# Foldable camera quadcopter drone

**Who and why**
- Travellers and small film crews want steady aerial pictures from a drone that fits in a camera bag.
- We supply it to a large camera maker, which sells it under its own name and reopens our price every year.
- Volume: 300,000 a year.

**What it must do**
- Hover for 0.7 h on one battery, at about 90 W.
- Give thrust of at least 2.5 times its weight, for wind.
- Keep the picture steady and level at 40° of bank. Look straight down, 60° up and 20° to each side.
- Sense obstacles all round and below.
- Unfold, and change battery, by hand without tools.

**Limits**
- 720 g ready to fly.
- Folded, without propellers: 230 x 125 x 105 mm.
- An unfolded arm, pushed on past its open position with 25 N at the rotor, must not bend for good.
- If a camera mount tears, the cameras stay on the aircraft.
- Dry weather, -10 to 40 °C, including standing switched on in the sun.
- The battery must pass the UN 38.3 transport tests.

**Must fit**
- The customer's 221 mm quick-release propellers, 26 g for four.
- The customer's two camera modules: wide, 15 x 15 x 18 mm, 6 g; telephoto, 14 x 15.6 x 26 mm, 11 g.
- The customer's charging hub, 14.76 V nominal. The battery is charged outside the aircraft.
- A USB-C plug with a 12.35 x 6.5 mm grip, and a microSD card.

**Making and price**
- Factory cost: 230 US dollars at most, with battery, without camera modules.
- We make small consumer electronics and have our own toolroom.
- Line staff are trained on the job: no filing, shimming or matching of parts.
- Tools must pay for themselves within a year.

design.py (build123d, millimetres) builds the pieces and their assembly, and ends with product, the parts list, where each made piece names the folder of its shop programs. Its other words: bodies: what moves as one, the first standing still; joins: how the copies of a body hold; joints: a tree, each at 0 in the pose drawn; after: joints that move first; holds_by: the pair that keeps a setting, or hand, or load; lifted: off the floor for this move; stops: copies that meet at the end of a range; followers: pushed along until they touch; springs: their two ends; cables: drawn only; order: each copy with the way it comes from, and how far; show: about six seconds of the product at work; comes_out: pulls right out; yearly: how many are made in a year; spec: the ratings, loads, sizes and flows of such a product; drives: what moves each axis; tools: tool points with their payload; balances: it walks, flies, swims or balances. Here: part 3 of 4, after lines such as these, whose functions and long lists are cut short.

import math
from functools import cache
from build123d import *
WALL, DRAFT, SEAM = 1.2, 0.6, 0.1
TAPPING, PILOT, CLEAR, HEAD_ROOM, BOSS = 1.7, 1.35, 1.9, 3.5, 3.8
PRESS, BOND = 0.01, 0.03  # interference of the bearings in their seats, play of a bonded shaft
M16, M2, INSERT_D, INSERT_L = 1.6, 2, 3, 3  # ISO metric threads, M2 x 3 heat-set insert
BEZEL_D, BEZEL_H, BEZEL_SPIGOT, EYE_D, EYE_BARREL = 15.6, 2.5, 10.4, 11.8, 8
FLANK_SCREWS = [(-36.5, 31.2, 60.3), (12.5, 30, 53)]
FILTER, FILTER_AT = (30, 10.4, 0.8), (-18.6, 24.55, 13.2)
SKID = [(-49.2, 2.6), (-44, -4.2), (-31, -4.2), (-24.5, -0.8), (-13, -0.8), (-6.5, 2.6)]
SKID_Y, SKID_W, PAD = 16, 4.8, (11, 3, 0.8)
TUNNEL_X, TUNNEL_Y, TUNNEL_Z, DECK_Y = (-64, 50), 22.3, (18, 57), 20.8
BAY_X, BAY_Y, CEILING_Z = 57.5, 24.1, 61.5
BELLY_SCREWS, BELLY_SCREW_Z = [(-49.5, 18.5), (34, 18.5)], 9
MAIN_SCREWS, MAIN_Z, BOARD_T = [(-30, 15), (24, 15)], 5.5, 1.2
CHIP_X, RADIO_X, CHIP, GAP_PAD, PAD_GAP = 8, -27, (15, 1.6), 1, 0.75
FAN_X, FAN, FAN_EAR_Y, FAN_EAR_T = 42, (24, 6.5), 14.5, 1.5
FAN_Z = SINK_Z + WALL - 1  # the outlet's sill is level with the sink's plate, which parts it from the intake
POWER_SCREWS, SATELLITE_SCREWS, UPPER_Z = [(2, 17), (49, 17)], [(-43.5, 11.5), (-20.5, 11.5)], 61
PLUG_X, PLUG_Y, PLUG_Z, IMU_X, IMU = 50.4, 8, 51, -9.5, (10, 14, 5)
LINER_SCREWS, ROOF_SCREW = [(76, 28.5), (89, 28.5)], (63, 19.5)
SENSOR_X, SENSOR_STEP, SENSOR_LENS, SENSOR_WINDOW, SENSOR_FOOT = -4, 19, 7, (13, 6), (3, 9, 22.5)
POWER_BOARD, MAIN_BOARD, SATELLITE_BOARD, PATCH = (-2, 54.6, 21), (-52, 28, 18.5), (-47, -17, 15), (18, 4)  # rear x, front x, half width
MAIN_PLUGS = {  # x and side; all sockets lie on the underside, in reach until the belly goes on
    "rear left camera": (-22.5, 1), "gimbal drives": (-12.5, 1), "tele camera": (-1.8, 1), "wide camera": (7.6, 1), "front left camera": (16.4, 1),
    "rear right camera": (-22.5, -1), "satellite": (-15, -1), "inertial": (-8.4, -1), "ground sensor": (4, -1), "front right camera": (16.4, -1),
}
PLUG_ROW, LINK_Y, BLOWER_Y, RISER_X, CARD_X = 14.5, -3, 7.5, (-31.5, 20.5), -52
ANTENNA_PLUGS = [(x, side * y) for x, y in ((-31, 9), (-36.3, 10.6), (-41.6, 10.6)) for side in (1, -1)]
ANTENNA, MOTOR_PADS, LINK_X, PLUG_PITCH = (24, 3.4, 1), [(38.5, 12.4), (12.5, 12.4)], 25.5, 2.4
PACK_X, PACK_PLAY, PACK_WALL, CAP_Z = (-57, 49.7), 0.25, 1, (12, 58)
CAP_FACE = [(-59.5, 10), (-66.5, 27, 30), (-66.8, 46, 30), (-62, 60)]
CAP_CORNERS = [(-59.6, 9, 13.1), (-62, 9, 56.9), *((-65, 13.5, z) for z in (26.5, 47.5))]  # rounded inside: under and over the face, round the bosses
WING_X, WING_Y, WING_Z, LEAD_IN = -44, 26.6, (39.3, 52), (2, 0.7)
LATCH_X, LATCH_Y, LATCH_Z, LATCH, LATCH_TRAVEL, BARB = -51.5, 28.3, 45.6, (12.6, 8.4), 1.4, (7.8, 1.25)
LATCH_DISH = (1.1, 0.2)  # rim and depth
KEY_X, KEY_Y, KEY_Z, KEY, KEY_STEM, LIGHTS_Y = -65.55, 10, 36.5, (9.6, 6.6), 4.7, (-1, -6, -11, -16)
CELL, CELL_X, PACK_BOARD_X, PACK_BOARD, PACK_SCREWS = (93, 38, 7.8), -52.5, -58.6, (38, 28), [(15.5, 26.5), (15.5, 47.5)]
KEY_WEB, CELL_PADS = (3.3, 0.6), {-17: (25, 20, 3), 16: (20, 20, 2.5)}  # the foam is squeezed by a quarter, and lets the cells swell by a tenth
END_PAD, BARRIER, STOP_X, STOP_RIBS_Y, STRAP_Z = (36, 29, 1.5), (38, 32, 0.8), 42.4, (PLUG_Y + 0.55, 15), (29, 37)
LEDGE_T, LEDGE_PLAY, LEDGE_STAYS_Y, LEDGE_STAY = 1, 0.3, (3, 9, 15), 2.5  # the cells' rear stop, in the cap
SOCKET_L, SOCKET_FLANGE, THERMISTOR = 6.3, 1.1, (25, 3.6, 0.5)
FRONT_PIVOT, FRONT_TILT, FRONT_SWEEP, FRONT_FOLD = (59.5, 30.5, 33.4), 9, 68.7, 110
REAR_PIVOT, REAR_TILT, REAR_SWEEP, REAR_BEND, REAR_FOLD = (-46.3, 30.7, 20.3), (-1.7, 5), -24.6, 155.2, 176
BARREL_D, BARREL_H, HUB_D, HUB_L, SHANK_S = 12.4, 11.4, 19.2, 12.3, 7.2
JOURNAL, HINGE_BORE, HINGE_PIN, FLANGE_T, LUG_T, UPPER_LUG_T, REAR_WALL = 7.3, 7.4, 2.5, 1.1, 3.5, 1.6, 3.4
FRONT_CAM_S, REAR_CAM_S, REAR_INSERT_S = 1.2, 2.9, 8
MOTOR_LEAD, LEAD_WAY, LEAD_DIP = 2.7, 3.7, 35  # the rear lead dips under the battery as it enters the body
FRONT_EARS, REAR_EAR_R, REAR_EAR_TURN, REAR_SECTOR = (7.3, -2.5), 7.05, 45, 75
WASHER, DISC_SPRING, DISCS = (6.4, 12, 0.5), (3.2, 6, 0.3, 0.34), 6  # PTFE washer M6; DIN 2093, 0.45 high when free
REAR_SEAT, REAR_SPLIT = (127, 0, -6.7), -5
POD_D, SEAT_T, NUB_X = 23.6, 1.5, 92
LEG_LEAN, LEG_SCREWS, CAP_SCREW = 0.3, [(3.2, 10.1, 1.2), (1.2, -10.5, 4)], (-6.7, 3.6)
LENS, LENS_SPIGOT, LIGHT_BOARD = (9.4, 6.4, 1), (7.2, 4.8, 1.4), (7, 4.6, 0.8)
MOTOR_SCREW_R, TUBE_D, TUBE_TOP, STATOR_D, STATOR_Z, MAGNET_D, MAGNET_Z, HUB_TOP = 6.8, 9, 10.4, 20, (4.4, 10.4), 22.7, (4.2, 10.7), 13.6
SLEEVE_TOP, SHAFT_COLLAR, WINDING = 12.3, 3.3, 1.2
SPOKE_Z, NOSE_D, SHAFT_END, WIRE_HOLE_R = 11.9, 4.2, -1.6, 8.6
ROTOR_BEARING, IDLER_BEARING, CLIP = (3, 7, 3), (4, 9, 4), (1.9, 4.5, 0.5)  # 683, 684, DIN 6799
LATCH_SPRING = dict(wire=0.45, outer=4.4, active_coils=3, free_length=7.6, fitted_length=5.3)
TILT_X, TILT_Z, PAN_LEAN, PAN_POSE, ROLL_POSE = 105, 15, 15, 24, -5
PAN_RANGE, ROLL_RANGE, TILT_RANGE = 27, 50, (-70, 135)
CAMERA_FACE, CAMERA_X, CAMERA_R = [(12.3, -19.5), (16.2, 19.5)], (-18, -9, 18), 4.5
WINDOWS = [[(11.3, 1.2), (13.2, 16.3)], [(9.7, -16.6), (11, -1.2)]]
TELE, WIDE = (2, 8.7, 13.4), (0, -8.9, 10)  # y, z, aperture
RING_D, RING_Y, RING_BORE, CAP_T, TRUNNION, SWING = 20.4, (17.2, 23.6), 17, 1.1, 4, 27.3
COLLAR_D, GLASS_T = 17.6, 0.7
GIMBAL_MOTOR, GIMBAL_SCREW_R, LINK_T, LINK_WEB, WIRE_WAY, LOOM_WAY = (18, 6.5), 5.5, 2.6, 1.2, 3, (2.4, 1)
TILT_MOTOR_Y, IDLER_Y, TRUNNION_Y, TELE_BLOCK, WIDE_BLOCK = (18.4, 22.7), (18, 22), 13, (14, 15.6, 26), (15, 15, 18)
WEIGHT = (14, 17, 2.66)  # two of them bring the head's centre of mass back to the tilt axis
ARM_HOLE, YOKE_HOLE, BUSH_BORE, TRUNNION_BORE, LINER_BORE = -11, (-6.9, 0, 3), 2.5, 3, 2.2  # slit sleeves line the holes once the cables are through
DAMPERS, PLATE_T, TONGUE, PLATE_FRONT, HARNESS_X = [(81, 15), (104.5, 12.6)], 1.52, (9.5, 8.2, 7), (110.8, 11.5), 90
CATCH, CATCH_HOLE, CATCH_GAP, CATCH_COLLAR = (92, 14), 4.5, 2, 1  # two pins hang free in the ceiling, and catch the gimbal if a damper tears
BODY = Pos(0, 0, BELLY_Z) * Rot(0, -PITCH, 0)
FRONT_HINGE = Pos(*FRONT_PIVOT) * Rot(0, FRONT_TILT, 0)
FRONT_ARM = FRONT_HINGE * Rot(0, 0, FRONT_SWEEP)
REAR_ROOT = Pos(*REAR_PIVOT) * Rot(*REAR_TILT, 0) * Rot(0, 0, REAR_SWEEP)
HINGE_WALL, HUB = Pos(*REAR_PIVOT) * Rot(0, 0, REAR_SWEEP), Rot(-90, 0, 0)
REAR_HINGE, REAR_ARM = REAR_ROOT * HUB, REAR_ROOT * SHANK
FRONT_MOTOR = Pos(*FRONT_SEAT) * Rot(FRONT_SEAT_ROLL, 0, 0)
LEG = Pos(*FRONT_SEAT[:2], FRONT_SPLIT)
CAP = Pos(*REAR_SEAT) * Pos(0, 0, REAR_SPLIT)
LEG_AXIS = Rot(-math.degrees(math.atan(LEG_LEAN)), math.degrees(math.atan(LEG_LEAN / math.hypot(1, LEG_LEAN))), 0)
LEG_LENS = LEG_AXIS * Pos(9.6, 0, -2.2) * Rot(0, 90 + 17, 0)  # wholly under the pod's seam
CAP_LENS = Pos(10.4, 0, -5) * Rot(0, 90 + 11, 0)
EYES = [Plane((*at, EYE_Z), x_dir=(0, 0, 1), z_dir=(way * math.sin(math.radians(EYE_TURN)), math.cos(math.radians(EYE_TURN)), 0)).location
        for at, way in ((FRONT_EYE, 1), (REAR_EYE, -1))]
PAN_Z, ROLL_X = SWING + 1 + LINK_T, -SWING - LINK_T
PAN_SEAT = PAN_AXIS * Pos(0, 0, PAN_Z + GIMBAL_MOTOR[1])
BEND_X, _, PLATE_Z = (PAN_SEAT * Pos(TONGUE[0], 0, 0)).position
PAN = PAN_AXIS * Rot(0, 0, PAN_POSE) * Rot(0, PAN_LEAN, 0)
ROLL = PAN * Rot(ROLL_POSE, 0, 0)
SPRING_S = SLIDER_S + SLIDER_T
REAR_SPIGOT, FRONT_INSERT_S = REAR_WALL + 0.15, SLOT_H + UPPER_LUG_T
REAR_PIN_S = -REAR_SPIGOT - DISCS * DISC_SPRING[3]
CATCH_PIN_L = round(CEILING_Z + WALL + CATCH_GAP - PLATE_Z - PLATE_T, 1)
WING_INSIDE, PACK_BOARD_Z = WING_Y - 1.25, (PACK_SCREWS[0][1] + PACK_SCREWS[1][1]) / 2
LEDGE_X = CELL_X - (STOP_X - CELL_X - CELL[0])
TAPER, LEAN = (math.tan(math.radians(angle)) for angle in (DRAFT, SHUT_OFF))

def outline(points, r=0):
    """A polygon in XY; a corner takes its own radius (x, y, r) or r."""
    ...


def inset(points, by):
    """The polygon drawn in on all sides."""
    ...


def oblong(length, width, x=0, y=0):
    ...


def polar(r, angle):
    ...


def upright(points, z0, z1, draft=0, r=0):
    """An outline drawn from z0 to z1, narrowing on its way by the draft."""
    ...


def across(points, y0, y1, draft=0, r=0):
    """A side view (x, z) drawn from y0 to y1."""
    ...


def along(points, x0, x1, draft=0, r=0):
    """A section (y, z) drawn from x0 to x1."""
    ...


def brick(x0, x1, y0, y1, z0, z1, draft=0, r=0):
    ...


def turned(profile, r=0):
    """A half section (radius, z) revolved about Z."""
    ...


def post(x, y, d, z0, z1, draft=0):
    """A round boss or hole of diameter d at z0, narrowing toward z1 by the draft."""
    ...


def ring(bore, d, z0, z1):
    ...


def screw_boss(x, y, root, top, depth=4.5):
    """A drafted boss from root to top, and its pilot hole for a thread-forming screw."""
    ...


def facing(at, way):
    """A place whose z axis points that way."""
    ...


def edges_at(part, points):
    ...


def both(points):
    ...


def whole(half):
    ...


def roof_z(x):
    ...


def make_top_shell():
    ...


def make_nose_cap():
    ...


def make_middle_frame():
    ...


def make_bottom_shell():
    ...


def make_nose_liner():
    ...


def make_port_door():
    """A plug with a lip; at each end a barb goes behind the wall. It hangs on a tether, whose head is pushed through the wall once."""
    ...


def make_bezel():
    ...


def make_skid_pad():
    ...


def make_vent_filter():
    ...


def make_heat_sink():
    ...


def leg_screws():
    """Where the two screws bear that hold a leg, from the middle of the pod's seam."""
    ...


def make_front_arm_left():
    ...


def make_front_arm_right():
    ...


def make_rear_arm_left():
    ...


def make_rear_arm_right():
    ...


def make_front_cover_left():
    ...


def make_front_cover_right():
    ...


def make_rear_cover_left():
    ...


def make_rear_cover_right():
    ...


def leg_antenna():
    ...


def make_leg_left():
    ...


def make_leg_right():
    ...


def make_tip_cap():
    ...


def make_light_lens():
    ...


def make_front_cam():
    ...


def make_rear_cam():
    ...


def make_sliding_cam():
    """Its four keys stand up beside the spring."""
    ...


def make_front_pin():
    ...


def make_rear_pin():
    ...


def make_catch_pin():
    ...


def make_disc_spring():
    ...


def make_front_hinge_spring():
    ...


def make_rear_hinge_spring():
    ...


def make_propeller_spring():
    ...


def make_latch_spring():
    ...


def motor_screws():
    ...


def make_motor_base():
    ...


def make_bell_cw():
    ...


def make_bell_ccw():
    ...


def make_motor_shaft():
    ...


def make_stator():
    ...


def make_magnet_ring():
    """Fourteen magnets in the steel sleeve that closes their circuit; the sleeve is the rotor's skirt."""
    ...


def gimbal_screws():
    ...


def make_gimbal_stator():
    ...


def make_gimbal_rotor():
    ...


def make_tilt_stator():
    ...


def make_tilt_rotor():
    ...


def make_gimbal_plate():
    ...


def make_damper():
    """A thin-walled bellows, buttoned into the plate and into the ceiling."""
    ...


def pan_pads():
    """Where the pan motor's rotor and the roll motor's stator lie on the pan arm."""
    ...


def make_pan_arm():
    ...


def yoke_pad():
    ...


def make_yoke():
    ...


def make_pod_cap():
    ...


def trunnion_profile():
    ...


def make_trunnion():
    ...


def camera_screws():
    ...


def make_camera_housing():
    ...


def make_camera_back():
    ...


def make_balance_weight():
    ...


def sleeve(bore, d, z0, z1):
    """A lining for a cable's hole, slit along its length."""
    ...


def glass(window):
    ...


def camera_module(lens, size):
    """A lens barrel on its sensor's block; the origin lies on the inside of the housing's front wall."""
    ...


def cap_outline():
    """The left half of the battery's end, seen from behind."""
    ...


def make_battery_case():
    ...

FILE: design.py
def cap_body(wall=0.0):
    """The left half of the battery's cap with its wing, or of the room inside a wall."""
    y, (low, top), x = TUNNEL_Y, CAP_Z, PACK_X[0] - 1 + wall
    face = across(inset([*CAP_FACE, (0, 60), (0, 10)], wall), -2, 40)
    plan = upright(inset([(-70, -5), (-70, 17.5), (-58.5, WING_Y + 0.3), (0, WING_Y + 0.3), (0, -5)], wall), 0, 70)
    box = along(inset([(-6, low), *cap_outline(), (-6, top)], wall), x, -70, DRAFT)
    wing = along(inset([(y - 5, WING_Z[0]), (WING_Y, WING_Z[0], 1.5), (WING_Y, WING_Z[1], 1.5), (y - 5, WING_Z[1])], wall), WING_X + wall, -70, DRAFT)
    (long, by), (z0, z1) = LEAD_IN, WING_Z
    nose = across([(-80, z0 - 1), (WING_X - long - long / by, z0 - 1), (WING_X + long, z0 + 2 * by), (WING_X + long, z1 - 2 * by), (WING_X - long - long / by, z1 + 1),
                   (-80, z1 + 1)], 0, 40)
    return [solid & face & plan & brick(-80, 0, 0, 40, 0, 70) for solid in (box, wing & nose)]


def lights():
    return [oblong(1.3, 3.4, y, KEY_Z) for y in LIGHTS_Y]


def pack_screws():
    return [(side * y, z) for y, z in PACK_SCREWS for side in (1, -1)]


def cap_ledges():
    """The left halves of two ledges, over and under the board, with their stays. They reach into the case and keep the cells off the board in a crash."""
    out, reach = PACK_BOARD[1] / 2 + LEDGE_PLAY + LEDGE_T / 2, LEDGE_STAYS_Y[-1] + 1.5
    bars = [bar for side in (1, -1) for bar in (oblong(2 * reach, LEDGE_T, 0, PACK_BOARD_Z + side * out),
                                                *(oblong(LEDGE_T, LEDGE_STAY, y, PACK_BOARD_Z + side * (out + LEDGE_STAY / 2)) for y in LEDGE_STAYS_Y))]
    within = across(inset([*CAP_FACE, (0, 60), (0, 10)], PACK_WALL / 2), 0, 40)
    return [along(bar, -67, LEDGE_X, DRAFT) & within for bar in bars]


@cache
def make_battery_cap():
    rim, inside = PACK_X[0] - 1, TUNNEL_Y - 0.12
    bosses = [[Plane.YZ * solid for solid in screw_boss(y, z, -67, PACK_BOARD_X)] for y, z in PACK_SCREWS]
    with BuildPart() as room:
        add(cap_body(1.05))
        add([boss for boss, _ in bosses], mode=Mode.SUBTRACT)
        fillet(edges_at(room, CAP_CORNERS), PACK_WALL / 2)
    with BuildPart() as half:
        add(cap_body())
        add([room.part, upright([(rim, -1), (0, -1), (0, inside - rim * LEAN), (rim, inside)], 0, 70), *(pilot for _, pilot in bosses)], mode=Mode.SUBTRACT)
        add(across(oblong(LATCH[0] + 0.4, LATCH[1] + 0.4, LATCH_X, LATCH_Z), WING_Y - 1.6, 30, r=2.2), mode=Mode.SUBTRACT)
        add(cap_ledges())
        roots = [edge for edge in half.edges(Select.NEW) if (edge @ 0.5).X < PACK_BOARD_X and (edge @ 0.5).Y > SEAM]
        fillet(roots, PACK_WALL / 2)
    with BuildPart() as cap:
        add(whole(half.part))
        add([along(oblong(KEY[0] + 0.5, KEY[1] + 0.5, KEY_Y, KEY_Z), -70, -64, r=1.9), *(along(slot, -70, -64, r=0.6) for slot in lights())], mode=Mode.SUBTRACT)
    return cap.part


@cache
def make_latch():
    """Its origin lies on the inside of the wing; y points outward. A heel at the rear meets the case, so that the barb goes in all the way."""
    (rim, dish), heel = LATCH_DISH, TUNNEL_Y - 0.2 + LATCH_TRAVEL + 0.05 - WING_INSIDE
    (length, high), out, barb = LATCH, LATCH_Y - WING_INSIDE, WING_X + 2 - LATCH_X
    with BuildPart() as latch:
        add(across(oblong(length, high), 0, out, 3, 2))
        add(across(oblong(length + 3, high + 1.4, 0.9), 0, -1.1, r=1))
        add(upright([(length / 2, 0), (barb, 0), (barb, BARB[1]), (barb + 0.6, BARB[1]), (barb + 3.2, -0.4), (barb + 3.2, -1.1), (length / 2, -1.1)],
                    -BARB[0] / 2, BARB[0] / 2))
        add(across(oblong(1, high, PACK_X[0] - 0.3 - LATCH_X), -1.1, heel))
        add(across(oblong(length - 2 * rim, high - 2 * rim), out, out - dish, r=1), mode=Mode.SUBTRACT)
        add(across(oblong(length - 2.6, LATCH_SPRING["outer"] + 0.3), -2, out - 1, 1, 2), mode=Mode.SUBTRACT)
        add(Rot(90, 0, 0) * ring(1.5, 3.3, 1 - out, 2.5 - out))  # seats the spring
    return latch.part


@cache
def make_power_key():
    """A key on a thin web, of which only the outer millimetre is glued. Its origin lies on the inside of the cap; z points into the battery."""
    wide, thick = KEY_WEB
    with BuildPart() as key:
        add([upright(oblong(*KEY), 0, -1.2, r=1.7), upright(oblong(KEY[0] + 2 * wide, KEY[1] + 2 * wide), 0, thick, r=4), post(0, 0, 2.6, 0, KEY_STEM, 2)])
    return key.part


@cache
def make_light_guide():
    """Its origin lies on the inside of the cap; z points into the battery."""
    first, last = LIGHTS_Y[0], LIGHTS_Y[-1]
    with BuildPart() as guide:
        add(upright(oblong(first - last + 3, 5.4, (first + last) / 2), 0, 1.1, r=1))
        add([upright(oblong(1.2, 3.3, y), z0, z1, r=0.55) for y in LIGHTS_Y for z0, z1 in ((0, -1), (1, 3.8))])
    return guide.part


@cache
def make_cell():
    with BuildPart() as cell:
        with BuildSketch(Plane.YZ):
            RectangleRounded(*CELL[1:], 2.5)
        extrude(amount=CELL[0])
    return cell.part


def pad(length, width, thick):
    with BuildPart() as part:
        with BuildSketch():
            Rectangle(length, width)
        extrude(amount=thick)
    return part.part


def blades(rows):
    """Six blades or their slots, through sections (x, thick, high)."""
    return [Solid.make_loft([(Plane.YZ.offset(x) * outline(oblong(thick, high, (k - 2.5) * PLUG_PITCH, PLUG_Z))).outer_wire() for x, thick, high in rows], ruled=True)
            for k in range(6)]


@cache
def make_battery_socket():
    x = PACK_X[1]
    with BuildPart() as socket:
        add([along(oblong(2 * PLUG_Y, 6, 0, PLUG_Z), x - SOCKET_L, x), along(oblong(2 * (PLUG_Y + SOCKET_FLANGE), 6, 0, PLUG_Z), x - 1, x)])
        add(blades([(x - 5.8, 0.7, 4), (x - 1, 0.7, 4), (x, 1.7, 5)]), mode=Mode.SUBTRACT)
    return socket.part


@cache
def make_battery_plug():
    tip = PACK_X[1] - 5.2
    with BuildPart() as plug:
        add([brick(PLUG_X, POWER_BOARD[1], -PLUG_Y, PLUG_Y, PLUG_Z - 3, UPPER_Z), *blades([(tip, 0.2, 2.4), (tip + 1.2, 0.6, 3.6), (PLUG_X, 0.6, 3.6)])])
    return plug.part


def make_cell_barrier():
    with BuildPart() as barrier:
        with BuildSketch():
            RectangleRounded(*BARRIER[:2], 2)
        extrude(amount=BARRIER[2])
    return barrier.part


# ---- Bare boards

def board(plan, holes, thick=BOARD_T):
    with BuildPart() as part:
        add(upright(plan, 0, thick, r=1))
        for x, y in holes:
            with Locations((x, y, thick)):
                Hole(1)
    return part.part


def board_plan(x0, x1, y):
    return [(x0, -y), (x1, -y), (x1, y), (x0, y)]


def main_plan():
    x0, x1, y = MAIN_BOARD
    half = [(x0, 13), (x0 + 8, 13), (x0 + 13, y), (x1, y)]
    return [*((x, -y) for x, y in half), *half[::-1]]


def make_power_board():
    return board(board_plan(*POWER_BOARD), both(POWER_SCREWS))

def make_main_board():
    return board(main_plan(), both(MAIN_SCREWS))


def make_satellite_board():
    return board(board_plan(*SATELLITE_BOARD), both(SATELLITE_SCREWS))


def pack_board_holes():
    return [(y, z - PACK_BOARD_Z) for y, z in pack_screws()]


def make_battery_board():
    return board(oblong(*PACK_BOARD), pack_board_holes())


def make_light_board():
    return board(oblong(*LIGHT_BOARD[:2]), [], LIGHT_BOARD[2])


# ---- Bought units

@cache
def make_fisheye():
    with BuildPart() as module:
        with BuildSketch(Plane.XZ):
            with BuildLine():
                rim = Polyline((0, -7.8), (EYE_BARREL / 2, -7.8), (EYE_BARREL / 2, -1.1), (EYE_D / 2, -1.1), (EYE_D / 2, 0), (3.9, 0.1), (3.6, -0.3))
                crown = RadiusArc(rim @ 1, (0, 0.8), -6.5)
                Line(crown @ 1, rim @ 0)
            make_face()
        revolve(axis=Axis.Z)
    return module.part


@cache
def make_ground_sensor():
    with BuildPart() as module:
        add(upright(oblong(2 * SENSOR_STEP + 11, 11, SENSOR_X), WALL + 0.2, 4.2, r=2))
        add([upright(oblong(*SENSOR_WINDOW, SENSOR_X), 2, 0.1, r=2.4), *(post(SENSOR_X + k * SENSOR_STEP, 0, SENSOR_LENS, 0.1, 2) for k in (1, -1))])
        add([upright(oblong(*SENSOR_FOOT[:2], SENSOR_X + k * SENSOR_FOOT[2]), 4, MAIN_Z, r=1) for k in (1, -1)])
    return module.part


@cache
def make_blower():
    size, high = FAN
    with BuildPart() as blower:
        add([upright([(-size / 2, -size / 2 + 1), (size / 2, -size / 2 + 1, 9), (size / 2, size / 2 - 1, 9), (-size / 2, size / 2 - 1)], 0, high),
             upright(oblong(5, 2 * FAN_EAR_Y + 5), 0, FAN_EAR_T, r=2.4)])
        add([ring(7, 16, -1, high - 1), brick(-size, -5, -9, 9, 1, high - 1), *(post(0, y, CLEAR, 0, 9) for y in (FAN_EAR_Y, -FAN_EAR_Y))], mode=Mode.SUBTRACT)
    return blower.part


# ---- Standard parts

@cache
def pan_screw(d, length, head, tip):
    """head: across, high; tip: its length and its diameter at the end."""
    r, high = head[0] / 2, head[1]
    with BuildPart() as screw:
        add(turned([(0, -length), (tip[1] / 2, -length), (d / 2, tip[0] - length), (d / 2, 0), (r, 0), (r, 0.5 * high), (0.65 * r, high), (0, high)]))
        add([upright(oblong(*slot), high + 0.1, 0.4 * high) for slot in ((r, 0.4), (0.4, r))], mode=Mode.SUBTRACT)
    return screw.part


def tapping_screw(length):
    return pan_screw(TAPPING, length, (3.2, 1.41), (1.36, 0.3))


def machine_screw(d, length):
    return pan_screw(d, length, (2 * d, round(0.8 * d, 1)), (0.12 * d, 0.75 * d))


def bearing_rings(size, between_rings):
    bore, d, width = size
    return turned([(between_rings / 2 + 0.03, 0), (d / 2 - 0.1, 0), (d / 2, 0.1), (d / 2, width - 0.1), (d / 2 - 0.1, width),
                   (between_rings / 2 + 0.03, width)]), ring(bore, between_rings, 0, width)


@cache
def make_clip():
    groove, d, thick = CLIP
    with BuildPart() as clip:
        with BuildSketch():
            Circle(d / 2)
            Circle(groove / 2, mode=Mode.SUBTRACT)
            Rectangle(d, 0.85 * groove, align=(Align.MIN, Align.CENTER), mode=Mode.SUBTRACT)
        extrude(amount=thick)
    return clip.part

# ---- Where everything stands. Corners count front left, front right, rear left, rear right

def twin(place):
    """The mirrored place on the right side."""
    plane, flip = Plane(place), lambda v: Vector(v.X, -v.Y, v.Z)
    return Plane(flip(plane.origin), x_dir=flip(plane.x_dir), z_dir=flip(plane.z_dir)).location


def pair(*places):
    return [BODY * side for place in places for side in (place, twin(place))]


def spot(place, *at):
    return [round(v, 3) for v in (place * Pos(*at or (0, 0, 0))).position]


def way(place, *to):
    return [round(v, 4) for v in (place * Pos(*to)).position - place.position]


OVER = Rot(180, 0, 0)
FRONT_CAM = FRONT_HINGE * Rot(0, 0, -90)
HINGES = pair(FRONT_HINGE, REAR_HINGE)
SLIDERS = pair(FRONT_CAM * Pos(0, 0, FRONT_CAM_S) * Rot(0, 0, 180 - FRONT_FOLD / 2), REAR_HINGE * Pos(0, 0, REAR_CAM_S) * Rot(0, 0, REAR_FOLD / 2))
MOTORS = pair(FRONT_ARM * FRONT_MOTOR, REAR_ARM * Pos(*REAR_SEAT))
BEARINGS = [motor * Pos(0, 0, z) for motor in MOTORS for z in (0, TUBE_TOP - ROTOR_BEARING[2])]
LIGHTS = pair(FRONT_ARM * LEG * LEG_LENS, REAR_ARM * CAP * CAP_LENS)
LATCHES = [BODY * Pos(LATCH_X, WING_INSIDE, LATCH_Z), BODY * Pos(LATCH_X, -WING_INSIDE, LATCH_Z) * OVER]
PLATE, PAN_ARM, CAMERA = BODY * PAN_SEAT, BODY * PAN, BODY * ROLL
PAN_STATOR, PAN_ROTOR = PLATE * OVER, PAN_ARM * pan_pads()[0] * Pos(0, 0, GIMBAL_MOTOR[1]) * OVER
ROLL_STATOR, ROLL_ROTOR = PAN_ARM * pan_pads()[1], CAMERA * yoke_pad() * Pos(0, 0, GIMBAL_MOTOR[1]) * OVER
LEFT_POD, RIGHT_POD, CAMERA_FRONT = CAMERA * HUB, CAMERA * Rot(90, 0, 0), CAMERA * Plane.YZ.location
TAIL = BODY * Plane.YZ.location
ROOF = lambda x, y: Pos(x, y, roof_z(x)) * Rot(0, DRAFT, 0)
CELL_Z = (TUNNEL_Z[0] + TUNNEL_Z[1]) / 2 - 1.5 * CELL[2]
CELL_SENSOR = Pos(CELL_X + 25, CELL[1] / 2, CELL_Z + CELL[2]) * HUB
REAR_PADS, FRONT_PADS = ([BODY * Pos(x, 0, z) for z in (CELL_Z - CELL[2] / 2 - size[2], CELL_Z + 3.5 * CELL[2])] for x, size in CELL_PADS.items())
FRONT_ANTENNA = FRONT_ARM * LEG * leg_antenna() * Pos(0, ANTENNA[2] / 2, ANTENNA[0] / 2 - 1.5) * Rot(90, 0, 90)
REAR_ANTENNA = REAR_ARM * Pos(68, -3.8 + WALL, -8.57) * Rot(0, 7.8, 0) * Rot(math.degrees(math.atan(0.3)) - 90, 0, 0)
SHORT_SCREWS = [
    *pair(*(FRONT_HINGE * Pos(side * FRONT_EARS[0], FRONT_EARS[1], -LUG_T - FLANGE_T) * OVER for side in (1, -1))),
    *pair(*(REAR_HINGE * Pos(*polar(REAR_EAR_R, side * REAR_EAR_TURN), FLANGE_T) for side in (1, -1))),
    *pair(*(FRONT_ARM * LEG * at for at in leg_screws())),
]
SHELL_SCREWS = [
    *pair(*(REAR_ARM * CAP * Pos(x, y, -WALL) * OVER for x, y in both([CAP_SCREW]))),
    *pair(*(facing(at, (0, 1, 0)) for at in FLANK_SCREWS)),
    *pair(*(Pos(x, y, BELLY_SCREW_Z) * OVER for x, y in BELLY_SCREWS)),
    *pair(Pos(FAN_X, FAN_EAR_Y, FAN_Z) * OVER, Pos(*ROOF_SCREW, CEILING_Z) * OVER),
    *pair(*(Pos(x, y, UPPER_Z + BOARD_T) for x, y in (*POWER_SCREWS, *SATELLITE_SCREWS))),
    *(TAIL * Pos(y, z, PACK_BOARD_X + BOARD_T) for y, z in pack_screws()),
]
GIMBAL_SCREWS = [
    pad * Pos(x, y, -LINK_WEB) * OVER for pad in (PAN_ARM * pan_pads()[0], ROLL_STATOR, CAMERA * yoke_pad()) for x, y in gimbal_screws()
]
SHORT_BUSHES = [PLATE, PAN_ARM * pan_pads()[0] * OVER, CAMERA * yoke_pad() * OVER]
LONG_BUSHES = [ROLL_STATOR * OVER, ROLL_STATOR * Pos(ARM_HOLE, 0, 0) * OVER]
DISC_SPRINGS = [hinge * Pos(0, 0, -REAR_SPIGOT - k * DISC_SPRING[3]) * place
                for hinge in HINGES[2:] for k in range(0, DISCS, 2) for place in (OVER, Pos(0, 0, -2 * DISC_SPRING[3]))]
CHIPS = [BODY * Pos(x, 0, MAIN_Z + BOARD_T) for x in (CHIP_X, RADIO_X)]

if __name__ == "__main__":
    rotor_outer, rotor_inner = bearing_rings(ROTOR_BEARING, 4.3)
    idler_outer, idler_inner = bearing_rings(IDLER_BEARING, 5.6)
    antenna, washer, insert = pad(*ANTENNA), ring(*WASHER[:2], 0, WASHER[2]), ring(M2, INSERT_D, -INSERT_L, 0)
    front_spring, rear_spring, prop_spring, latch_spring = make_front_hinge_spring(), make_rear_hinge_spring(), make_propeller_spring(), make_latch_spring()
    front_pin, rear_pin, light_board = make_front_pin(), make_rear_pin(), make_light_board()
    short_bush, long_bush = (sleeve(BUSH_BORE, WIRE_WAY - BOND, 0, length) for length in (1.5, LINK_T))
    liner = sleeve(LINER_BORE, TRUNNION_BORE - BOND, TRUNNION_Y, trunnion_profile()[-1][1])
    rear_pad, front_pad = (pad(*size) for size in CELL_PADS.values())
    end_pad, barrier = pad(*END_PAD), make_cell_barrier()
    gap_pad, disc_spring, catch_pin = pad(CHIP[0], CHIP[0], GAP_PAD), make_disc_spring(), make_catch_pin()
    assembly = Compound(children=[
        BODY * make_middle_frame(),  # Middle frame-1
        BODY * make_top_shell(),  # Top shell-1
        BODY * make_bottom_shell(),  # Bottom shell-1
        BODY * make_nose_cap(),  # Nose cap-1
        BODY * make_nose_liner(),  # Nose liner-1
        BODY * make_port_door(),  # Port door-1
        *[place * make_bezel() for place in pair(*EYES)],  # Bezel
        *[place * make_fisheye() for place in pair(*EYES)],  # Fisheye camera
        *[place * make_skid_pad() for place in pair(Pos((SKID[1][0] + SKID[2][0]) / 2, SKID_Y, SKID[1][1] - PAD[2]))],  # Skid pad
        *[place * make_vent_filter() for place in pair(Pos(*FILTER_AT) * Rot(59, 0, 0))],  # Vent filter
        BODY * make_ground_sensor(),  # Ground sensor-1
        BODY * Pos(0, 0, MAIN_Z) * make_main_board(),  # Main board-1
        CHIPS[0] * pad(CHIP[0], *CHIP),  # Processor-1
        CHIPS[1] * pad(CHIP[0], *CHIP),  # Radio module-1
        *[place * Pos(0, 0, CHIP[1]) * gap_pad for place in CHIPS],  # Gap pad
        BODY * make_heat_sink(),  # Heat sink-1
        BODY * Pos(FAN_X, 0, FAN_Z) * make_blower(),  # Blower-1
        BODY * Pos(0, 0, UPPER_Z) * make_power_board(),  # Power board-1
        BODY * make_battery_plug(),  # Battery plug-1
        BODY * Pos(0, 0, UPPER_Z) * make_satellite_board(),  # Satellite board-1
        BODY * Pos((SATELLITE_BOARD[0] + SATELLITE_BOARD[1]) / 2, 0, UPPER_Z + BOARD_T) * pad(PATCH[0], *PATCH),  # Patch antenna-1
        BODY * ROOF(IMU_X, 0) * pad(*IMU[:2], 1.5),  # Inertial mount-1
        BODY * ROOF(IMU_X, 0) * Pos(0, 0, 1.5) * pad(*IMU),  # Inertial module-1
        *[place * antenna for place in pair(FRONT_ANTENNA, REAR_ANTENNA, ROOF(-30, 18))],  # Antenna
        pair(FRONT_ARM)[0] * make_front_arm_left(),  # Front arm left-1
        pair(FRONT_ARM)[1] * make_front_arm_right(),  # Front arm right-1
        pair(REAR_ROOT)[0] * make_rear_arm_left(),  # Rear arm left-1
        pair(REAR_ROOT)[1] * make_rear_arm_right(),  # Rear arm right-1
        pair(FRONT_ARM)[0] * make_front_cover_left(),  # Front cover left-1
        pair(FRONT_ARM)[1] * make_front_cover_right(),  # Front cover right-1
        pair(REAR_ROOT)[0] * make_rear_cover_left(),  # Rear cover left-1
        pair(REAR_ROOT)[1] * make_rear_cover_right(),  # Rear cover right-1
        pair(FRONT_ARM * LEG)[0] * make_leg_left(),  # Leg left-1
        pair(FRONT_ARM * LEG)[1] * make_leg_right(),  # Leg right-1
        *[place * make_tip_cap() for place in pair(REAR_ARM * CAP)],  # Tip cap
        *[place * make_light_lens() for place in LIGHTS],  # Light lens
        *[place * Pos(0, 0, -LENS_SPIGOT[2] - LIGHT_BOARD[2]) * light_board for place in LIGHTS],  # Light board
        *[place * make_front_cam() for place in pair(FRONT_CAM)],  # Front cam
        *[place * make_rear_cam() for place in pair(REAR_HINGE)],  # Rear cam
        *[place * make_sliding_cam() for place in SLIDERS],  # Sliding cam
        *[place * Pos(0, 0, SPRING_S) * front_spring for place in SLIDERS[:2]],  # Front hinge spring
        *[place * Pos(0, 0, SPRING_S) * rear_spring for place in SLIDERS[2:]],  # Rear hinge spring
        *[place * Pos(0, 0, -LUG_T - FLANGE_T) * OVER * front_pin for place in HINGES[:2]],  # Front pin
        *[place * Pos(0, 0, REAR_PIN_S) * OVER * rear_pin for place in HINGES[2:]],  # Rear pin
        *[place * Pos(0, 0, BARREL_H) * washer for place in HINGES[:2]],  # Hinge shim
        *[place * disc_spring for place in DISC_SPRINGS],  # Disc spring
        *[place * Pos(0, 0, s) * OVER * insert for place, s in zip(HINGES, (FRONT_INSERT_S, FRONT_INSERT_S, REAR_INSERT_S, REAR_INSERT_S))],  # Insert
        *[place * make_motor_base() for place in MOTORS],  # Motor base
        *[place * make_stator() for place in MOTORS],  # Stator
        *[place * make_magnet_ring() for place in MOTORS],  # Magnet ring
        *[MOTORS[k] * make_bell_cw() for k in (0, 3)],  # Bell CW
        *[MOTORS[k] * make_bell_ccw() for k in (1, 2)],  # Bell CCW
        *[place * make_motor_shaft() for place in MOTORS],  # Motor shaft
        *[place * Pos(0, 0, HUB_TOP) * prop_spring for place in MOTORS],  # Propeller spring
        *[place * Pos(0, 0, -CLIP[2] - 0.05) * make_clip() for place in MOTORS],  # Shaft clip
        *[place * rotor_outer for place in BEARINGS],  # Motor bearing outer
        *[place * rotor_inner for place in BEARINGS],  # Motor bearing inner
        *[place * Pos(x, y, -SEAT_T) * OVER * machine_screw(M2, 4) for place in MOTORS for x, y in motor_screws()],  # Motor screw
        BODY * Pos(BEND_X, 0, PLATE_Z) * make_gimbal_plate(),  # Gimbal plate-1
        *[BODY * Pos(x, y, PLATE_Z) * make_damper() for x, y in both(DAMPERS)],  # Damper
        *[BODY * Pos(x, y, PLATE_Z + PLATE_T + CATCH_PIN_L) * catch_pin for x, y in both([CATCH])],  # Catch pin
        PAN_STATOR * make_gimbal_stator(),  # Pan stator-1
        PAN_ROTOR * make_gimbal_rotor(),  # Pan rotor-1
        PAN_ARM * make_pan_arm(),  # Pan arm-1
        ROLL_STATOR * make_gimbal_stator(),  # Roll stator-1
        ROLL_ROTOR * make_gimbal_rotor(),  # Roll rotor-1
        CAMERA * make_yoke(),  # Yoke-1
        LEFT_POD * make_tilt_stator(),  # Tilt stator-1
        LEFT_POD * make_tilt_rotor(),  # Tilt rotor-1
        RIGHT_POD * Pos(0, 0, IDLER_Y[0]) * idler_outer,  # Idler bearing outer-1
        RIGHT_POD * Pos(0, 0, IDLER_Y[0]) * idler_inner,  # Idler bearing inner-1
        RIGHT_POD * make_trunnion(),  # Trunnion-1
        RIGHT_POD * liner,  # Cable liner-1
        RIGHT_POD * Pos(*YOKE_HOLE[:2]) * sleeve(LINER_BORE, YOKE_HOLE[2] - 0.2 - BOND, IDLER_Y[0] + 0.2, IDLER_Y[1]),  # Yoke bush-1
        *[place * short_bush for place in SHORT_BUSHES],  # Short cable bush
        *[place * long_bush for place in LONG_BUSHES],  # Long cable bush
        *[place * Pos(0, 0, RING_Y[1]) * make_pod_cap() for place in (LEFT_POD, RIGHT_POD)],  # Pod cap
        CAMERA * make_camera_housing(),  # Camera housing-1
        CAMERA * make_camera_back(),  # Camera back-1
        CAMERA_FRONT * Pos(0, 0, CAMERA_X[2] - GLASS_T - 0.3) * glass(WINDOWS[0]),  # Upper glass-1
        CAMERA_FRONT * Pos(0, 0, CAMERA_X[2] - GLASS_T - 0.3) * glass(WINDOWS[1]),  # Lower glass-1
        CAMERA_FRONT * Pos(*TELE[:2], CAMERA_X[2] - 2.4) * camera_module(TELE, TELE_BLOCK),  # Tele camera-1
        CAMERA_FRONT * Pos(*WIDE[:2], CAMERA_X[2] - 2.4) * camera_module(WIDE, WIDE_BLOCK),  # Wide camera-1
        *[CAMERA_FRONT * Pos(0, 0, CAMERA_X[0] + WALL + k * WEIGHT[2]) * make_balance_weight() for k in range(2)],  # Balance weight
        *[place * machine_screw(M16, 3) for place in GIMBAL_SCREWS],  # Gimbal screw
        *[PLATE * Pos(x, y, PLATE_T) * machine_screw(M16, 4) for x, y in gimbal_screws()],  # Plate screw
        *[CAMERA_FRONT * Pos(y, z, CAMERA_X[1] - WALL) * OVER * machine_screw(M16, 4) for y, z in camera_screws()],  # Camera screw
        BODY * make_battery_case(),  # Battery case-1
        BODY * make_battery_cap(),  # Battery cap-1
        *[BODY * Pos(CELL_X, 0, CELL_Z + k * CELL[2]) * make_cell() for k in range(4)],  # Cell
        *[place * rear_pad for place in REAR_PADS],  # Rear cell pad
        *[place * front_pad for place in FRONT_PADS],  # Front cell pad
        *[TAIL * Pos(0, sum(TUNNEL_Z) / 2, x) * end_pad for x in (CELL_X + CELL[0], CELL_X - END_PAD[2])],  # End cell pad
        *[TAIL * Pos(0, sum(TUNNEL_Z) / 2, x) * barrier for x in (STOP_X - BARRIER[2], LEDGE_X)],  # Cell barrier
        BODY * CELL_SENSOR * pad(*THERMISTOR),  # Thermistor-1
        BODY * make_battery_socket(),  # Battery socket-1
        TAIL * Pos(0, PACK_BOARD_Z, PACK_BOARD_X + BOARD_T) * Rot(0, 180, 0) * make_battery_board(),  # Battery board-1
        TAIL * Pos(KEY_Y, KEY_Z, KEY_X) * make_power_key(),  # Power key-1
        TAIL * Pos(0, KEY_Z, KEY_X) * make_light_guide(),  # Light guide-1
        *[place * make_latch() for place in LATCHES],  # Latch
        *[place * latch_spring for place in pair(Pos(LATCH_X, LATCH_Y - 1, LATCH_Z) * Rot(90, 0, 0))],  # Latch spring
        *[place * tapping_screw(4.5) for place in SHORT_SCREWS],  # Short screw
        *[place * tapping_screw(5) for place in SHELL_SCREWS],  # Shell screw
        *[place * tapping_screw(6) for place in pair(*(Pos(x, y, CEILING_Z + WALL) for x, y in LINER_SCREWS))],  # Liner screw
        *[place * tapping_screw(10) for place in pair(*(Pos(x, y, MAIN_Z) * OVER for x, y in MAIN_SCREWS))],  # Board screw
    ])


# ---- The product

GREY, ARM_GREY, BLACK, DARK = "#85878c plastic", "#7a7c85 plastic", "#232326 plastic", "#303038 paint"
CORNERS, ARMS = ("front left", "front right", "rear left", "rear right"), ("Front arm left-1", "Front arm right-1", "Rear arm left-1", "Rear arm right-1")
COVERS, FEET = [arm.replace("arm", "cover") for arm in ARMS], ("Leg left-1", "Leg right-1", "Tip cap-1", "Tip cap-2")
CAMS, BELLS = ("Front cam-1", "Front cam-2", "Rear cam-1", "Rear cam-2"), ("Bell CW-1", "Bell CCW-1", "Bell CCW-2", "Bell CW-2")
SPRINGS = ("Front hinge spring-1", "Front hinge spring-2", "Rear hinge spring-1", "Rear hinge spring-2")
FOLDS, FOLD_SENSE = (FRONT_FOLD, FRONT_FOLD, REAR_FOLD, REAR_FOLD), (1, -1, -1, 1)
CENTRED = {"pan": -PAN_POSE, "roll": -ROLL_POSE}  # the gimbal is set straight before the arms fold
ROTOR_MOTOR = "frameless outrunner motor 2006, 12 slots, 14 neodymium magnets in a steel flux sleeve, 900 rpm/V, 17 V 11 A"
AXIS_MOTORS = {axis: f"gimbal motor 18 x 6.5, hollow shaft, Hall angle sensor, stops {turn + 3} degrees each way, 5 V 0.8 A"
               for axis, turn in (("Pan", PAN_RANGE), ("Roll", ROLL_RANGE))}
TILT_MOTOR = f"gimbal motor 17 x 4.3, keyed shaft, Hall angle sensor, stops at {TILT_RANGE[0] - 3} and {TILT_RANGE[1] + 3} degrees, 5 V 0.5 A"
BLACK_LEAD, RED_LEAD, GREY_LEAD, FLEX = "black rubber", "red rubber", "grey rubber", "#1e1a16 plastic"


def made(material, finish, *names, **more):
    return {name: {"folder": name.lower().replace(" ", "_"), "material": material, "finish": finish, **more} for name in names}


def bought(what, finish, material, grams, **more):
    return {"bought": what, "finish": finish, "material": material, "grams": grams, **more}


def copies(name, *numbers):
    return [f"{name}-{k}" for k in numbers]


def tapped(d, pitch, places, z0, z1, male=False):
    return [{"male": male, "d": d, "pitch": pitch, "from": [x, y, z0], "to": [x, y, z1]} for x, y in places]


def put(names, place, *to, travel=30, **more):
    """A step of the assembly: these copies come from that way in the place's frame."""
    return {"put": [names] if isinstance(names, str) else list(names), "from": way(place, *to or (0, 0, 1)), "travel": travel, **more}


def drive_in(name, places, numbers, travel=12):
    return [put(f"{name}-{k}", places[k - 1], travel=travel) for k in numbers]


def group(name, first, *steps):
    return {"group": name, "steps": [{"put": [first]}, *steps]}


def foot_screws(k):
    return copies("Short screw", 9 + k, 11 + k) if k < 2 else copies("Shell screw", k - 1, k + 1)


def motor_steps(k):
    n, motor = k + 1, MOTORS[k]
    rings = lambda j: [f"Motor bearing outer-{j}", f"Motor bearing inner-{j}"]
    return [
        group(f"bell {n}", f"Motor shaft-{n}", put(f"Propeller spring-{n}", motor, 0, 0, -1), put(BELLS[k], motor, 0, 0, -1),
              put(f"Magnet ring-{n}", motor, 0, 0, -1)),  # the rotor is then balanced in two planes, with dabs of putty
        group(f"motor {n}", f"Motor base-{n}", put(rings(2 * n), motor), put(f"Stator-{n}", motor),
              put(f"@bell {n}", motor),  # a tube through the empty lower seat backs the upper bearing's inner ring
              put(rings(2 * n - 1), motor, 0, 0, -1),  # pressed on both rings at once, with the shaft's head on the anvil and the base in a nest
              put(f"Shaft clip-{n}", motor, -1, 0, 0)),
    ]


def arm_steps(k):
    n, front, hinge, motor, light = k + 1, k < 2, HINGES[k], MOTORS[k], LIGHTS[k]
    arm, side = pair(FRONT_ARM, REAR_ROOT)[k], 1 - 2 * (k % 2)
    down = pair(FRONT_ARM * LEG_AXIS, REAR_ARM)[k]
    aerial = put(f"Antenna-{n}", down) if front else put(f"Antenna-{n}", arm, 0, -side, 0)
    return [
        *motor_steps(k),
        group(f"light {n}", f"Light lens-{n}", put(f"Light board-{n}", light, 0, 0, -1)),
        group(f"foot {n}", FEET[k], *[aerial] * front, put(f"@light {n}", light)),
        group(f"arm {n}", ARMS[k], *[aerial, put(f"Insert-{n}", hinge, 0, 0, -1)] * (not front), put(f"@motor {n}", motor),
              put(copies("Motor screw", 3 * n - 2, 3 * n - 1, 3 * n), motor, 0, 0, -1), put(f"@foot {n}", arm, 0, 0, -1),
              *(drive_in("Short screw", SHORT_SCREWS, (9 + k, 11 + k)) if front else drive_in("Shell screw", SHELL_SCREWS, (k - 1, k + 1), 20)),
              put(COVERS[k], arm, 0, side if front else -side, 0),  # over the wires, once they are laid
              put(SPRINGS[k], hinge, 0, 0, -1), put(f"Sliding cam-{n}", hinge, 0, 0, -1), *[put(f"Hinge shim-{n}", hinge)] * front),
    ]


def disc_springs(k):
    """Those of a rear hinge, from its cam to its pin's head."""
    return copies("Disc spring", *range(DISCS * (k - 2) + 1, DISCS * (k - 1) + 1))


def hinge_steps(k):
    n, hinge = k + 1, HINGES[k]
    if k < 2:
        return [put(f"Insert-{n}", hinge), put(f"@arm {n}", pair(FRONT_ARM)[k], 1, 0, 0), put(CAMS[k], hinge, 0, 0, -1),
                put(f"Front pin-{n}", hinge, 0, 0, -1),  # it draws the cam home against the spring
                *drive_in("Short screw", SHORT_SCREWS, (n, n + 2))]
    return [put(CAMS[k], hinge), *drive_in("Short screw", SHORT_SCREWS, (n + 2, n + 4)), put(f"@arm {n}", hinge),
            group(f"pin {n}", f"Rear pin-{n - 2}", *(put(name, hinge) for name in disc_springs(k)[::-1])), put(f"@pin {n}", hinge, 0, 0, -1, travel=70)]


def aircraft_steps():
    return [
        *(step for k in (2, 3, 0, 1) for step in (*arm_steps(k), *hinge_steps(k))),
        group("power", "Power board-1", put("Battery plug-1", BODY, 0, 0, -1)), put("@power", BODY), *drive_in("Shell screw", SHELL_SCREWS, range(17, 21)),
        put(["Antenna-5", "Antenna-6", "Inertial mount-1"], BODY), put("Inertial module-1", BODY),
        group("satellite", "Satellite board-1", put("Patch antenna-1", BODY)), put("@satellite", BODY), *drive_in("Shell screw", SHELL_SCREWS, range(21, 25)),
        *(put(f"{name}-{n}", pair(*EYES)[n - 1]) for n in (3, 4) for name in ("Bezel", "Fisheye camera")),
        put("Nose liner-1", BODY, travel=70),
        group("nose", "Nose cap-1", *(put(f"{name}-{n}", pair(*EYES)[n - 1]) for n in (1, 2) for name in ("Bezel", "Fisheye camera"))), put("@nose", BODY, 1, 0, 0),
        put(copies("Liner screw", 1, 2, 3, 4), BODY),
        group("back", "Camera back-1", *(put(f"Balance weight-{n}", CAMERA, 1, 0, 0) for n in (1, 2))),
        group("camera", "Camera housing-1", put(["Tele camera-1", "Wide camera-1"], CAMERA, -1, 0, 0), put(["Upper glass-1", "Lower glass-1"], CAMERA, 1, 0, 0),
              put("@back", CAMERA, -1, 0, 0), put(copies("Camera screw", 1, 2, 3, 4), CAMERA, -1, 0, 0)),
        # The looms' slim plugs are threaded lengthwise through each axis, and then its sleeve goes in
        group("head", "Yoke-1", put(["Roll stator-1", "Roll rotor-1"], CAMERA, -1, 0, 0), *drive_in("Gimbal screw", GIMBAL_SCREWS, (7, 8, 9), 45),
              put(["Idler bearing outer-1", "Idler bearing inner-1"], RIGHT_POD), put("Short cable bush-3", SHORT_BUSHES[2]),
              put("@camera", CAMERA, 1, 0, 0, travel=50), put(["Tilt stator-1", "Tilt rotor-1"], LEFT_POD), put("Trunnion-1", RIGHT_POD),
              put(["Cable liner-1", "Yoke bush-1"], RIGHT_POD), put("Pod cap-1", LEFT_POD), put("Pod cap-2", RIGHT_POD)),
        group("gimbal", "Pan arm-1", put(["Pan stator-1", "Pan rotor-1"], PLATE), *drive_in("Gimbal screw", GIMBAL_SCREWS, (1, 2, 3), 45),
              put("Short cable bush-2", SHORT_BUSHES[1]), put("@head", CAMERA, 1, 0, 0, travel=50), *drive_in("Gimbal screw", GIMBAL_SCREWS, (4, 5, 6)),
              *drive_in("Long cable bush", LONG_BUSHES, (1, 2)), put("Gimbal plate-1", PLATE), put(copies("Plate screw", 1, 2, 3), PLATE),
              put("Short cable bush-1", PLATE), put(copies("Damper", 1, 2, 3, 4), BODY)),
        {"put": ["@gimbal"], "path": [way(BODY, 0, 0, -10), way(BODY, 70, 0, -35)]}, put(copies("Catch pin", 1, 2), BODY),
        put("Top shell-1", BODY), *drive_in("Shell screw", SHELL_SCREWS, (5, 6, 7, 8)), *drive_in("Shell screw", SHELL_SCREWS, (15, 16), 60),
        put("Blower-1", BODY, 0, 0, -1), *drive_in("Shell screw", SHELL_SCREWS, (13, 14)),
        group("main", "Main board-1", put(["Processor-1", "Radio module-1"], BODY), put(copies("Gap pad", 1, 2), BODY), put("Heat sink-1", BODY),
              put("Ground sensor-1", BODY, 0, 0, -1)),
        put("@main", BODY, 0, 0, -1), put(copies("Board screw", 1, 2, 3, 4), BODY, 0, 0, -1),  # all leads are then pressed into its open underside
        group("belly", "Bottom shell-1", put(["Vent filter-1", "Vent filter-2"], BODY), put(["Skid pad-1", "Skid pad-2"], BODY, 0, 0, -1)),
        put("@belly", BODY, 0, 0, -1, travel=45), *drive_in("Shell screw", SHELL_SCREWS, (9, 10, 11, 12), 20), put("Port door-1", BODY, -1, 0, 0),
    ]


def lead(d, finish, *points):
    """A cable through (body, place, x, y, z); at each point it heads from the point before to the point after."""
    at = [Vector(spot(*point[1:])) for point in points]
    heading = [after - before for before, after in zip([at[0], *at], [*at[1:], at[-1]])]
    return {"d": d, "finish": finish, "through": [[point[0], list(p), [round(v, 3) for v in h.normalized()]] for point, p, h in zip(points, at, heading)]}


def run(body, place, *points, side=1):
    """Points of a cable on one body; side -1 mirrors them to the right."""
    place = BODY * (place if side > 0 else twin(place))
    return [(body, place, x, side * y, z) for x, y, z in points]


def fixed(*points, side=1):
    return run("body", Pos(0, 0, 0), *points, side=side)


def rise(x, side):
    """Up between the tunnel's side wall and the flank."""
    return fixed((x, 22, 12.7), (x, 24.7, 18.5), (x, 24.8, 54), side=side)


def riser(plug):
    """From a socket under the main board round its edge, and up."""
    x, side = MAIN_PLUGS[plug]
    return [*fixed((x, PLUG_ROW, MAIN_Z - 1), (x, 18.2, 4.7), (x, 19.6, 7), side=side), *rise(x, side)]

def arm_cables(side, name):
    """For each arm three twisted motor wires of 0.5 mm2, a pair of light wires and the antenna's coaxial lead; by: how far each lies beside the motor's wires."""
    on = lambda body, place, *points: run(body, place, *points, side=side)
    here = lambda *points: fixed(*points, side=side)
    front, rear, top, mouth = f"front {name} arm", f"rear {name} arm", UPPER_Z + BOARD_T, -LENS_SPIGOT[2] - LIGHT_BOARD[2]
    (x0, y), (x1, _), dip = *MOTOR_PADS, math.tan(math.radians(LEAD_DIP))
    front_way = lambda by: [*here((54, 26, 61), (62, 26.6, 58.5), (67.4, 26.8, 51.5), (67.6, 26.6, 44), (67.6, 26.6, 39.5)),
                            *on(front, FRONT_ARM, (2.6, -7.2, 4.4), (5.4, -5.4, 4.4), (8, -3.4, 5), (13, -4.1, 5.4), (26, -5.9, 4 + by), (66, -5.9, by - 0.5),
                                (106, -5.9, by - 5), (116, -6, by / 4 - 7.6))]
    rear_way = lambda by: [*on("body", REAR_HINGE, *((REAR_EAR_R + 0.2, -s * dip, s) for s in (-6.4, -3.6, -0.3))),
                           *on(rear, REAR_HINGE, (7.05, 0.2, 3), (5, 5, 5), (0, 7.05, 5.3), (-5.4, 4.5, 6), (-6.9, 1.6, 8)),
                           *on(rear, REAR_ARM, (8.6, 0.3, -0.9), (13, 0.9, -0.9), (20, 0.7, by - 2.4), (50, 0.7, by - 6.5))]
    to_rear = here((4, 24, top + 2), (-8, 26, 61.5), (-26, 25.6, 60.5), *((RISER_X[0], 25.6, z) for z in (52, 30, 21)), (-31.7, 24.3, 16.2), (-32.5, 21, 14.3),
                   (-35.5, 18, 14), (-40, 17.7, 14.2))
    rear_end = lambda by: [*on(rear, REAR_ARM, (86, 0.7, by - 11.8), (103, 0, by - 13))]
    plugs = [here((x, y, MAIN_Z - 2), (x - 2.4, y + 4.4, 3.5), (x - 3, min(x + 58, 19.6), 6.2)) for x, y in ANTENNA_PLUGS if y > 0]
    return [
        lead(MOTOR_LEAD, BLACK_LEAD, *here((x0, y, top), (x0 + 3, y + 4, top + 4), (47, 22.8, top + 3)), *front_way(0),
             *on(front, FRONT_ARM * FRONT_MOTOR, (-WIRE_HOLE_R - 0.5, 0, -3), (-WIRE_HOLE_R, 0, 0), (-WIRE_HOLE_R, 0, STATOR_Z[0] - WINDING))),
        lead(MOTOR_LEAD, BLACK_LEAD, *here((x1, y, top), (x1 - 2, y + 4.5, top + 4)), *to_rear, *rear_way(0), *rear_end(0),
             *on(rear, REAR_ARM * CAP, (-14, 0, -1), (-WIRE_HOLE_R - 0.6, 0, 1.6), (-WIRE_HOLE_R, 0, 5), (-WIRE_HOLE_R, 0, STATOR_Z[0] - WINDING - REAR_SPLIT))),
        lead(0.5, RED_LEAD, *here((x0 - 9.6, y + 6.4, top), (x0 - 6, 22, top + 2), (46, 24, top + 1)), *front_way(-1.6),
             *on(front, FRONT_ARM * LEG, (-6, -1, -2), (2, -1, -3.5)), *on(front, FRONT_ARM * LEG * LEG_LENS, (-1, 0, mouth))),
        lead(0.5, RED_LEAD, *here((x1 + 9.6, y + 6.4, top), (x1 + 6, 22, top + 2)), *to_rear, *rear_way(-1.6), *rear_end(-1.6),
             *on(rear, REAR_ARM * CAP, (-14, 0, -4), (0, 0, -4.5)), *on(rear, REAR_ARM * CAP * CAP_LENS, (-1, 0, mouth))),
        lead(0.8, GREY_LEAD, *plugs[0], *here((-29, 19.9, 9.3), (10, 20.4, 10)), *rise(RISER_X[1], side), *here((26, 25, 60), (46, 25.6, 61.5)), *front_way(1.8),
             *on(front, FRONT_ARM * LEG, (-6.5, -1.5, -4)), *on(front, FRONT_ARM * LEG * leg_antenna(), (0, 0, 31), (0, 0, ANTENNA[0] - 1.5))),
        lead(0.8, GREY_LEAD, *plugs[2], *here((-44.3, 16.8, 11.5)), *rear_way(1.8), *on(rear, REAR_ANTENNA, (-9, 0, ANTENNA[2]))),
        lead(0.8, GREY_LEAD, *plugs[1], *here((-36, 19.4, 11)), *rise(RISER_X[0] + 2.5, side), *here((-29.5, 22.5, 59.5), (-30, 18, 58.8))),
    ]


def gimbal_cables():
    """A loom of micro-coaxial wires for each camera, and fine stranded wires for the motors. They pass through the hollow shafts, and along the yoke's
    groove; by: how far a loom lies beside the middle of its way."""
    top, back = pan_pads()
    x, y = back.position.X, RING_Y[0] + 0.4
    to_pan = lambda plug, by: [*riser(plug), *fixed((MAIN_PLUGS[plug][0] + 4, 23, 63.5), (30, 19 + by, 68.5), (56, 10 + by, 68), (80, by, 66.5), (HARNESS_X + 1, by, 63.5)),
                               *run("body", PAN_SEAT, (0, by, 5))]
    to_roll = lambda by: [*run("body", PAN_SEAT, (0, by, 0)), *run("pan arm", PAN * top, (0, by, -1), (-1.8, by, -2.2), (-8, by, -3.2), (-21, by, -3.3)),
                          *run("pan arm", PAN, *((x + u, by, z) for u, z in ((1.3, 14), (0.2, 11.4), (-2.7, 10.7), (-3.5, 8), (-3.5, 2.5), (-2.4, 0.3), (0, 0))))]
    groove = [(ROLL_X, 0), (-SWING - 0.4, 2), (-SWING - 0.4, 10), (-24.2, 15.3), (-19, y - 0.2), (-9, y - 0.1)]
    to_tilt = lambda side, by: run("yoke", ROLL, *((u, side * v, by) for u, v in groove))
    to_camera = lambda by: [*to_tilt(-1, by), *run("yoke", ROLL, (YOKE_HOLE[0], -18.6, by), (YOKE_HOLE[0], -22, by), (-5, -23.15, by), (-1.6, -23.15, by)),
                            *run("camera", ROLL, (0, -21.5, by), (0, -TRUNNION_Y + 1, by))]
    loom = lambda plug, by: [*to_pan(plug, by), *to_roll(by), *to_camera(by)]
    return [
        lead(0.6, BLACK_LEAD, *to_pan("gimbal drives", 0), *run("body", PAN_SEAT, (1.3, 0, -1))),
        lead(0.6, BLACK_LEAD, *to_pan("gimbal drives", 0), *to_roll(0), *run("pan arm", PAN, (x + 1, 1.3, 0))),
        lead(0.6, BLACK_LEAD, *to_pan("gimbal drives", 0), *to_roll(0), *to_tilt(1, 0), *run("yoke", ROLL, (-6, TILT_MOTOR_Y[0], 0))),
        lead(1, BLACK_LEAD, *loom("tele camera", 0.52), *run("camera", ROLL, (2, -8.5, 5), (4, TELE[0] - TELE_BLOCK[0] / 2, TELE[1]))),
        lead(1, BLACK_LEAD, *loom("wide camera", -0.52), *run("camera", ROLL, (-4, -8.5, -3.5), (-5, -4, -7), (CAMERA_X[2] - 2.4 - WIDE_BLOCK[2], -2, WIDE[1]))),
    ]


def body_cables():
    eye = lambda k, side: run("body", EYES[k], (1, 0, -12), (0, 0, -7.8), side=side)
    x, edge, under = MAIN_PLUGS["ground sensor"][0], MAIN_BOARD[1], MAIN_Z - 1.5
    return [
        lead(1.6, BLACK_LEAD, *fixed((edge, LINK_Y, under), (32, -8, 4.6), (31.5, -16, 7.6), (26, -20.4, 10.2)), *rise(RISER_X[1] - 1.5, -1),
             *fixed((19, -22.8, 63.5), (22, -12, 69), (LINK_X, -3, 69.5), (LINK_X, 0, 66.4))),
        *(lead(0.3, FLEX, *riser("satellite"), *fixed((-19, -23.5, 61), (-29 + by, -20, 63.4), (-32 + by, 3 - SATELLITE_BOARD[2], UPPER_Z + BOARD_T + 1)))
          for by in (-0.4, 0.4)),  # the supply's and the return's half of one flat cable
        lead(0.3, FLEX, *riser("inertial"), *fixed((-8.4, -22.5, 61), (IMU_X, -12, 65), (IMU_X, -5, roof_z(IMU_X) + 1.5 + IMU[2]))),
        *(flex for side, name in ((1, "left"), (-1, "right")) for flex in (
            lead(0.3, FLEX, *riser(f"front {name} camera"), *fixed((18, 24.5, 63), (26, 22.5, 68), (50, 15, 69), (84, 19, 67), side=side), *eye(0, side)),
            lead(0.3, FLEX, *riser(f"rear {name} camera"), *fixed((-24, 23.3, 62.5), (-32, 20.5, 64.5), side=side), *eye(1, side)))),
        lead(0.3, FLEX, *fixed((x, -PLUG_ROW, MAIN_Z - 1), (x, -11, 3.4), (x, -5.5, 2.8))),
        lead(0.8, RED_LEAD, *fixed((edge, BLOWER_Y, under), (31.5, 10, 5), (33, 14, 9), (33, FAN[0] / 2 - 1, FAN_Z + 3))),
    ]
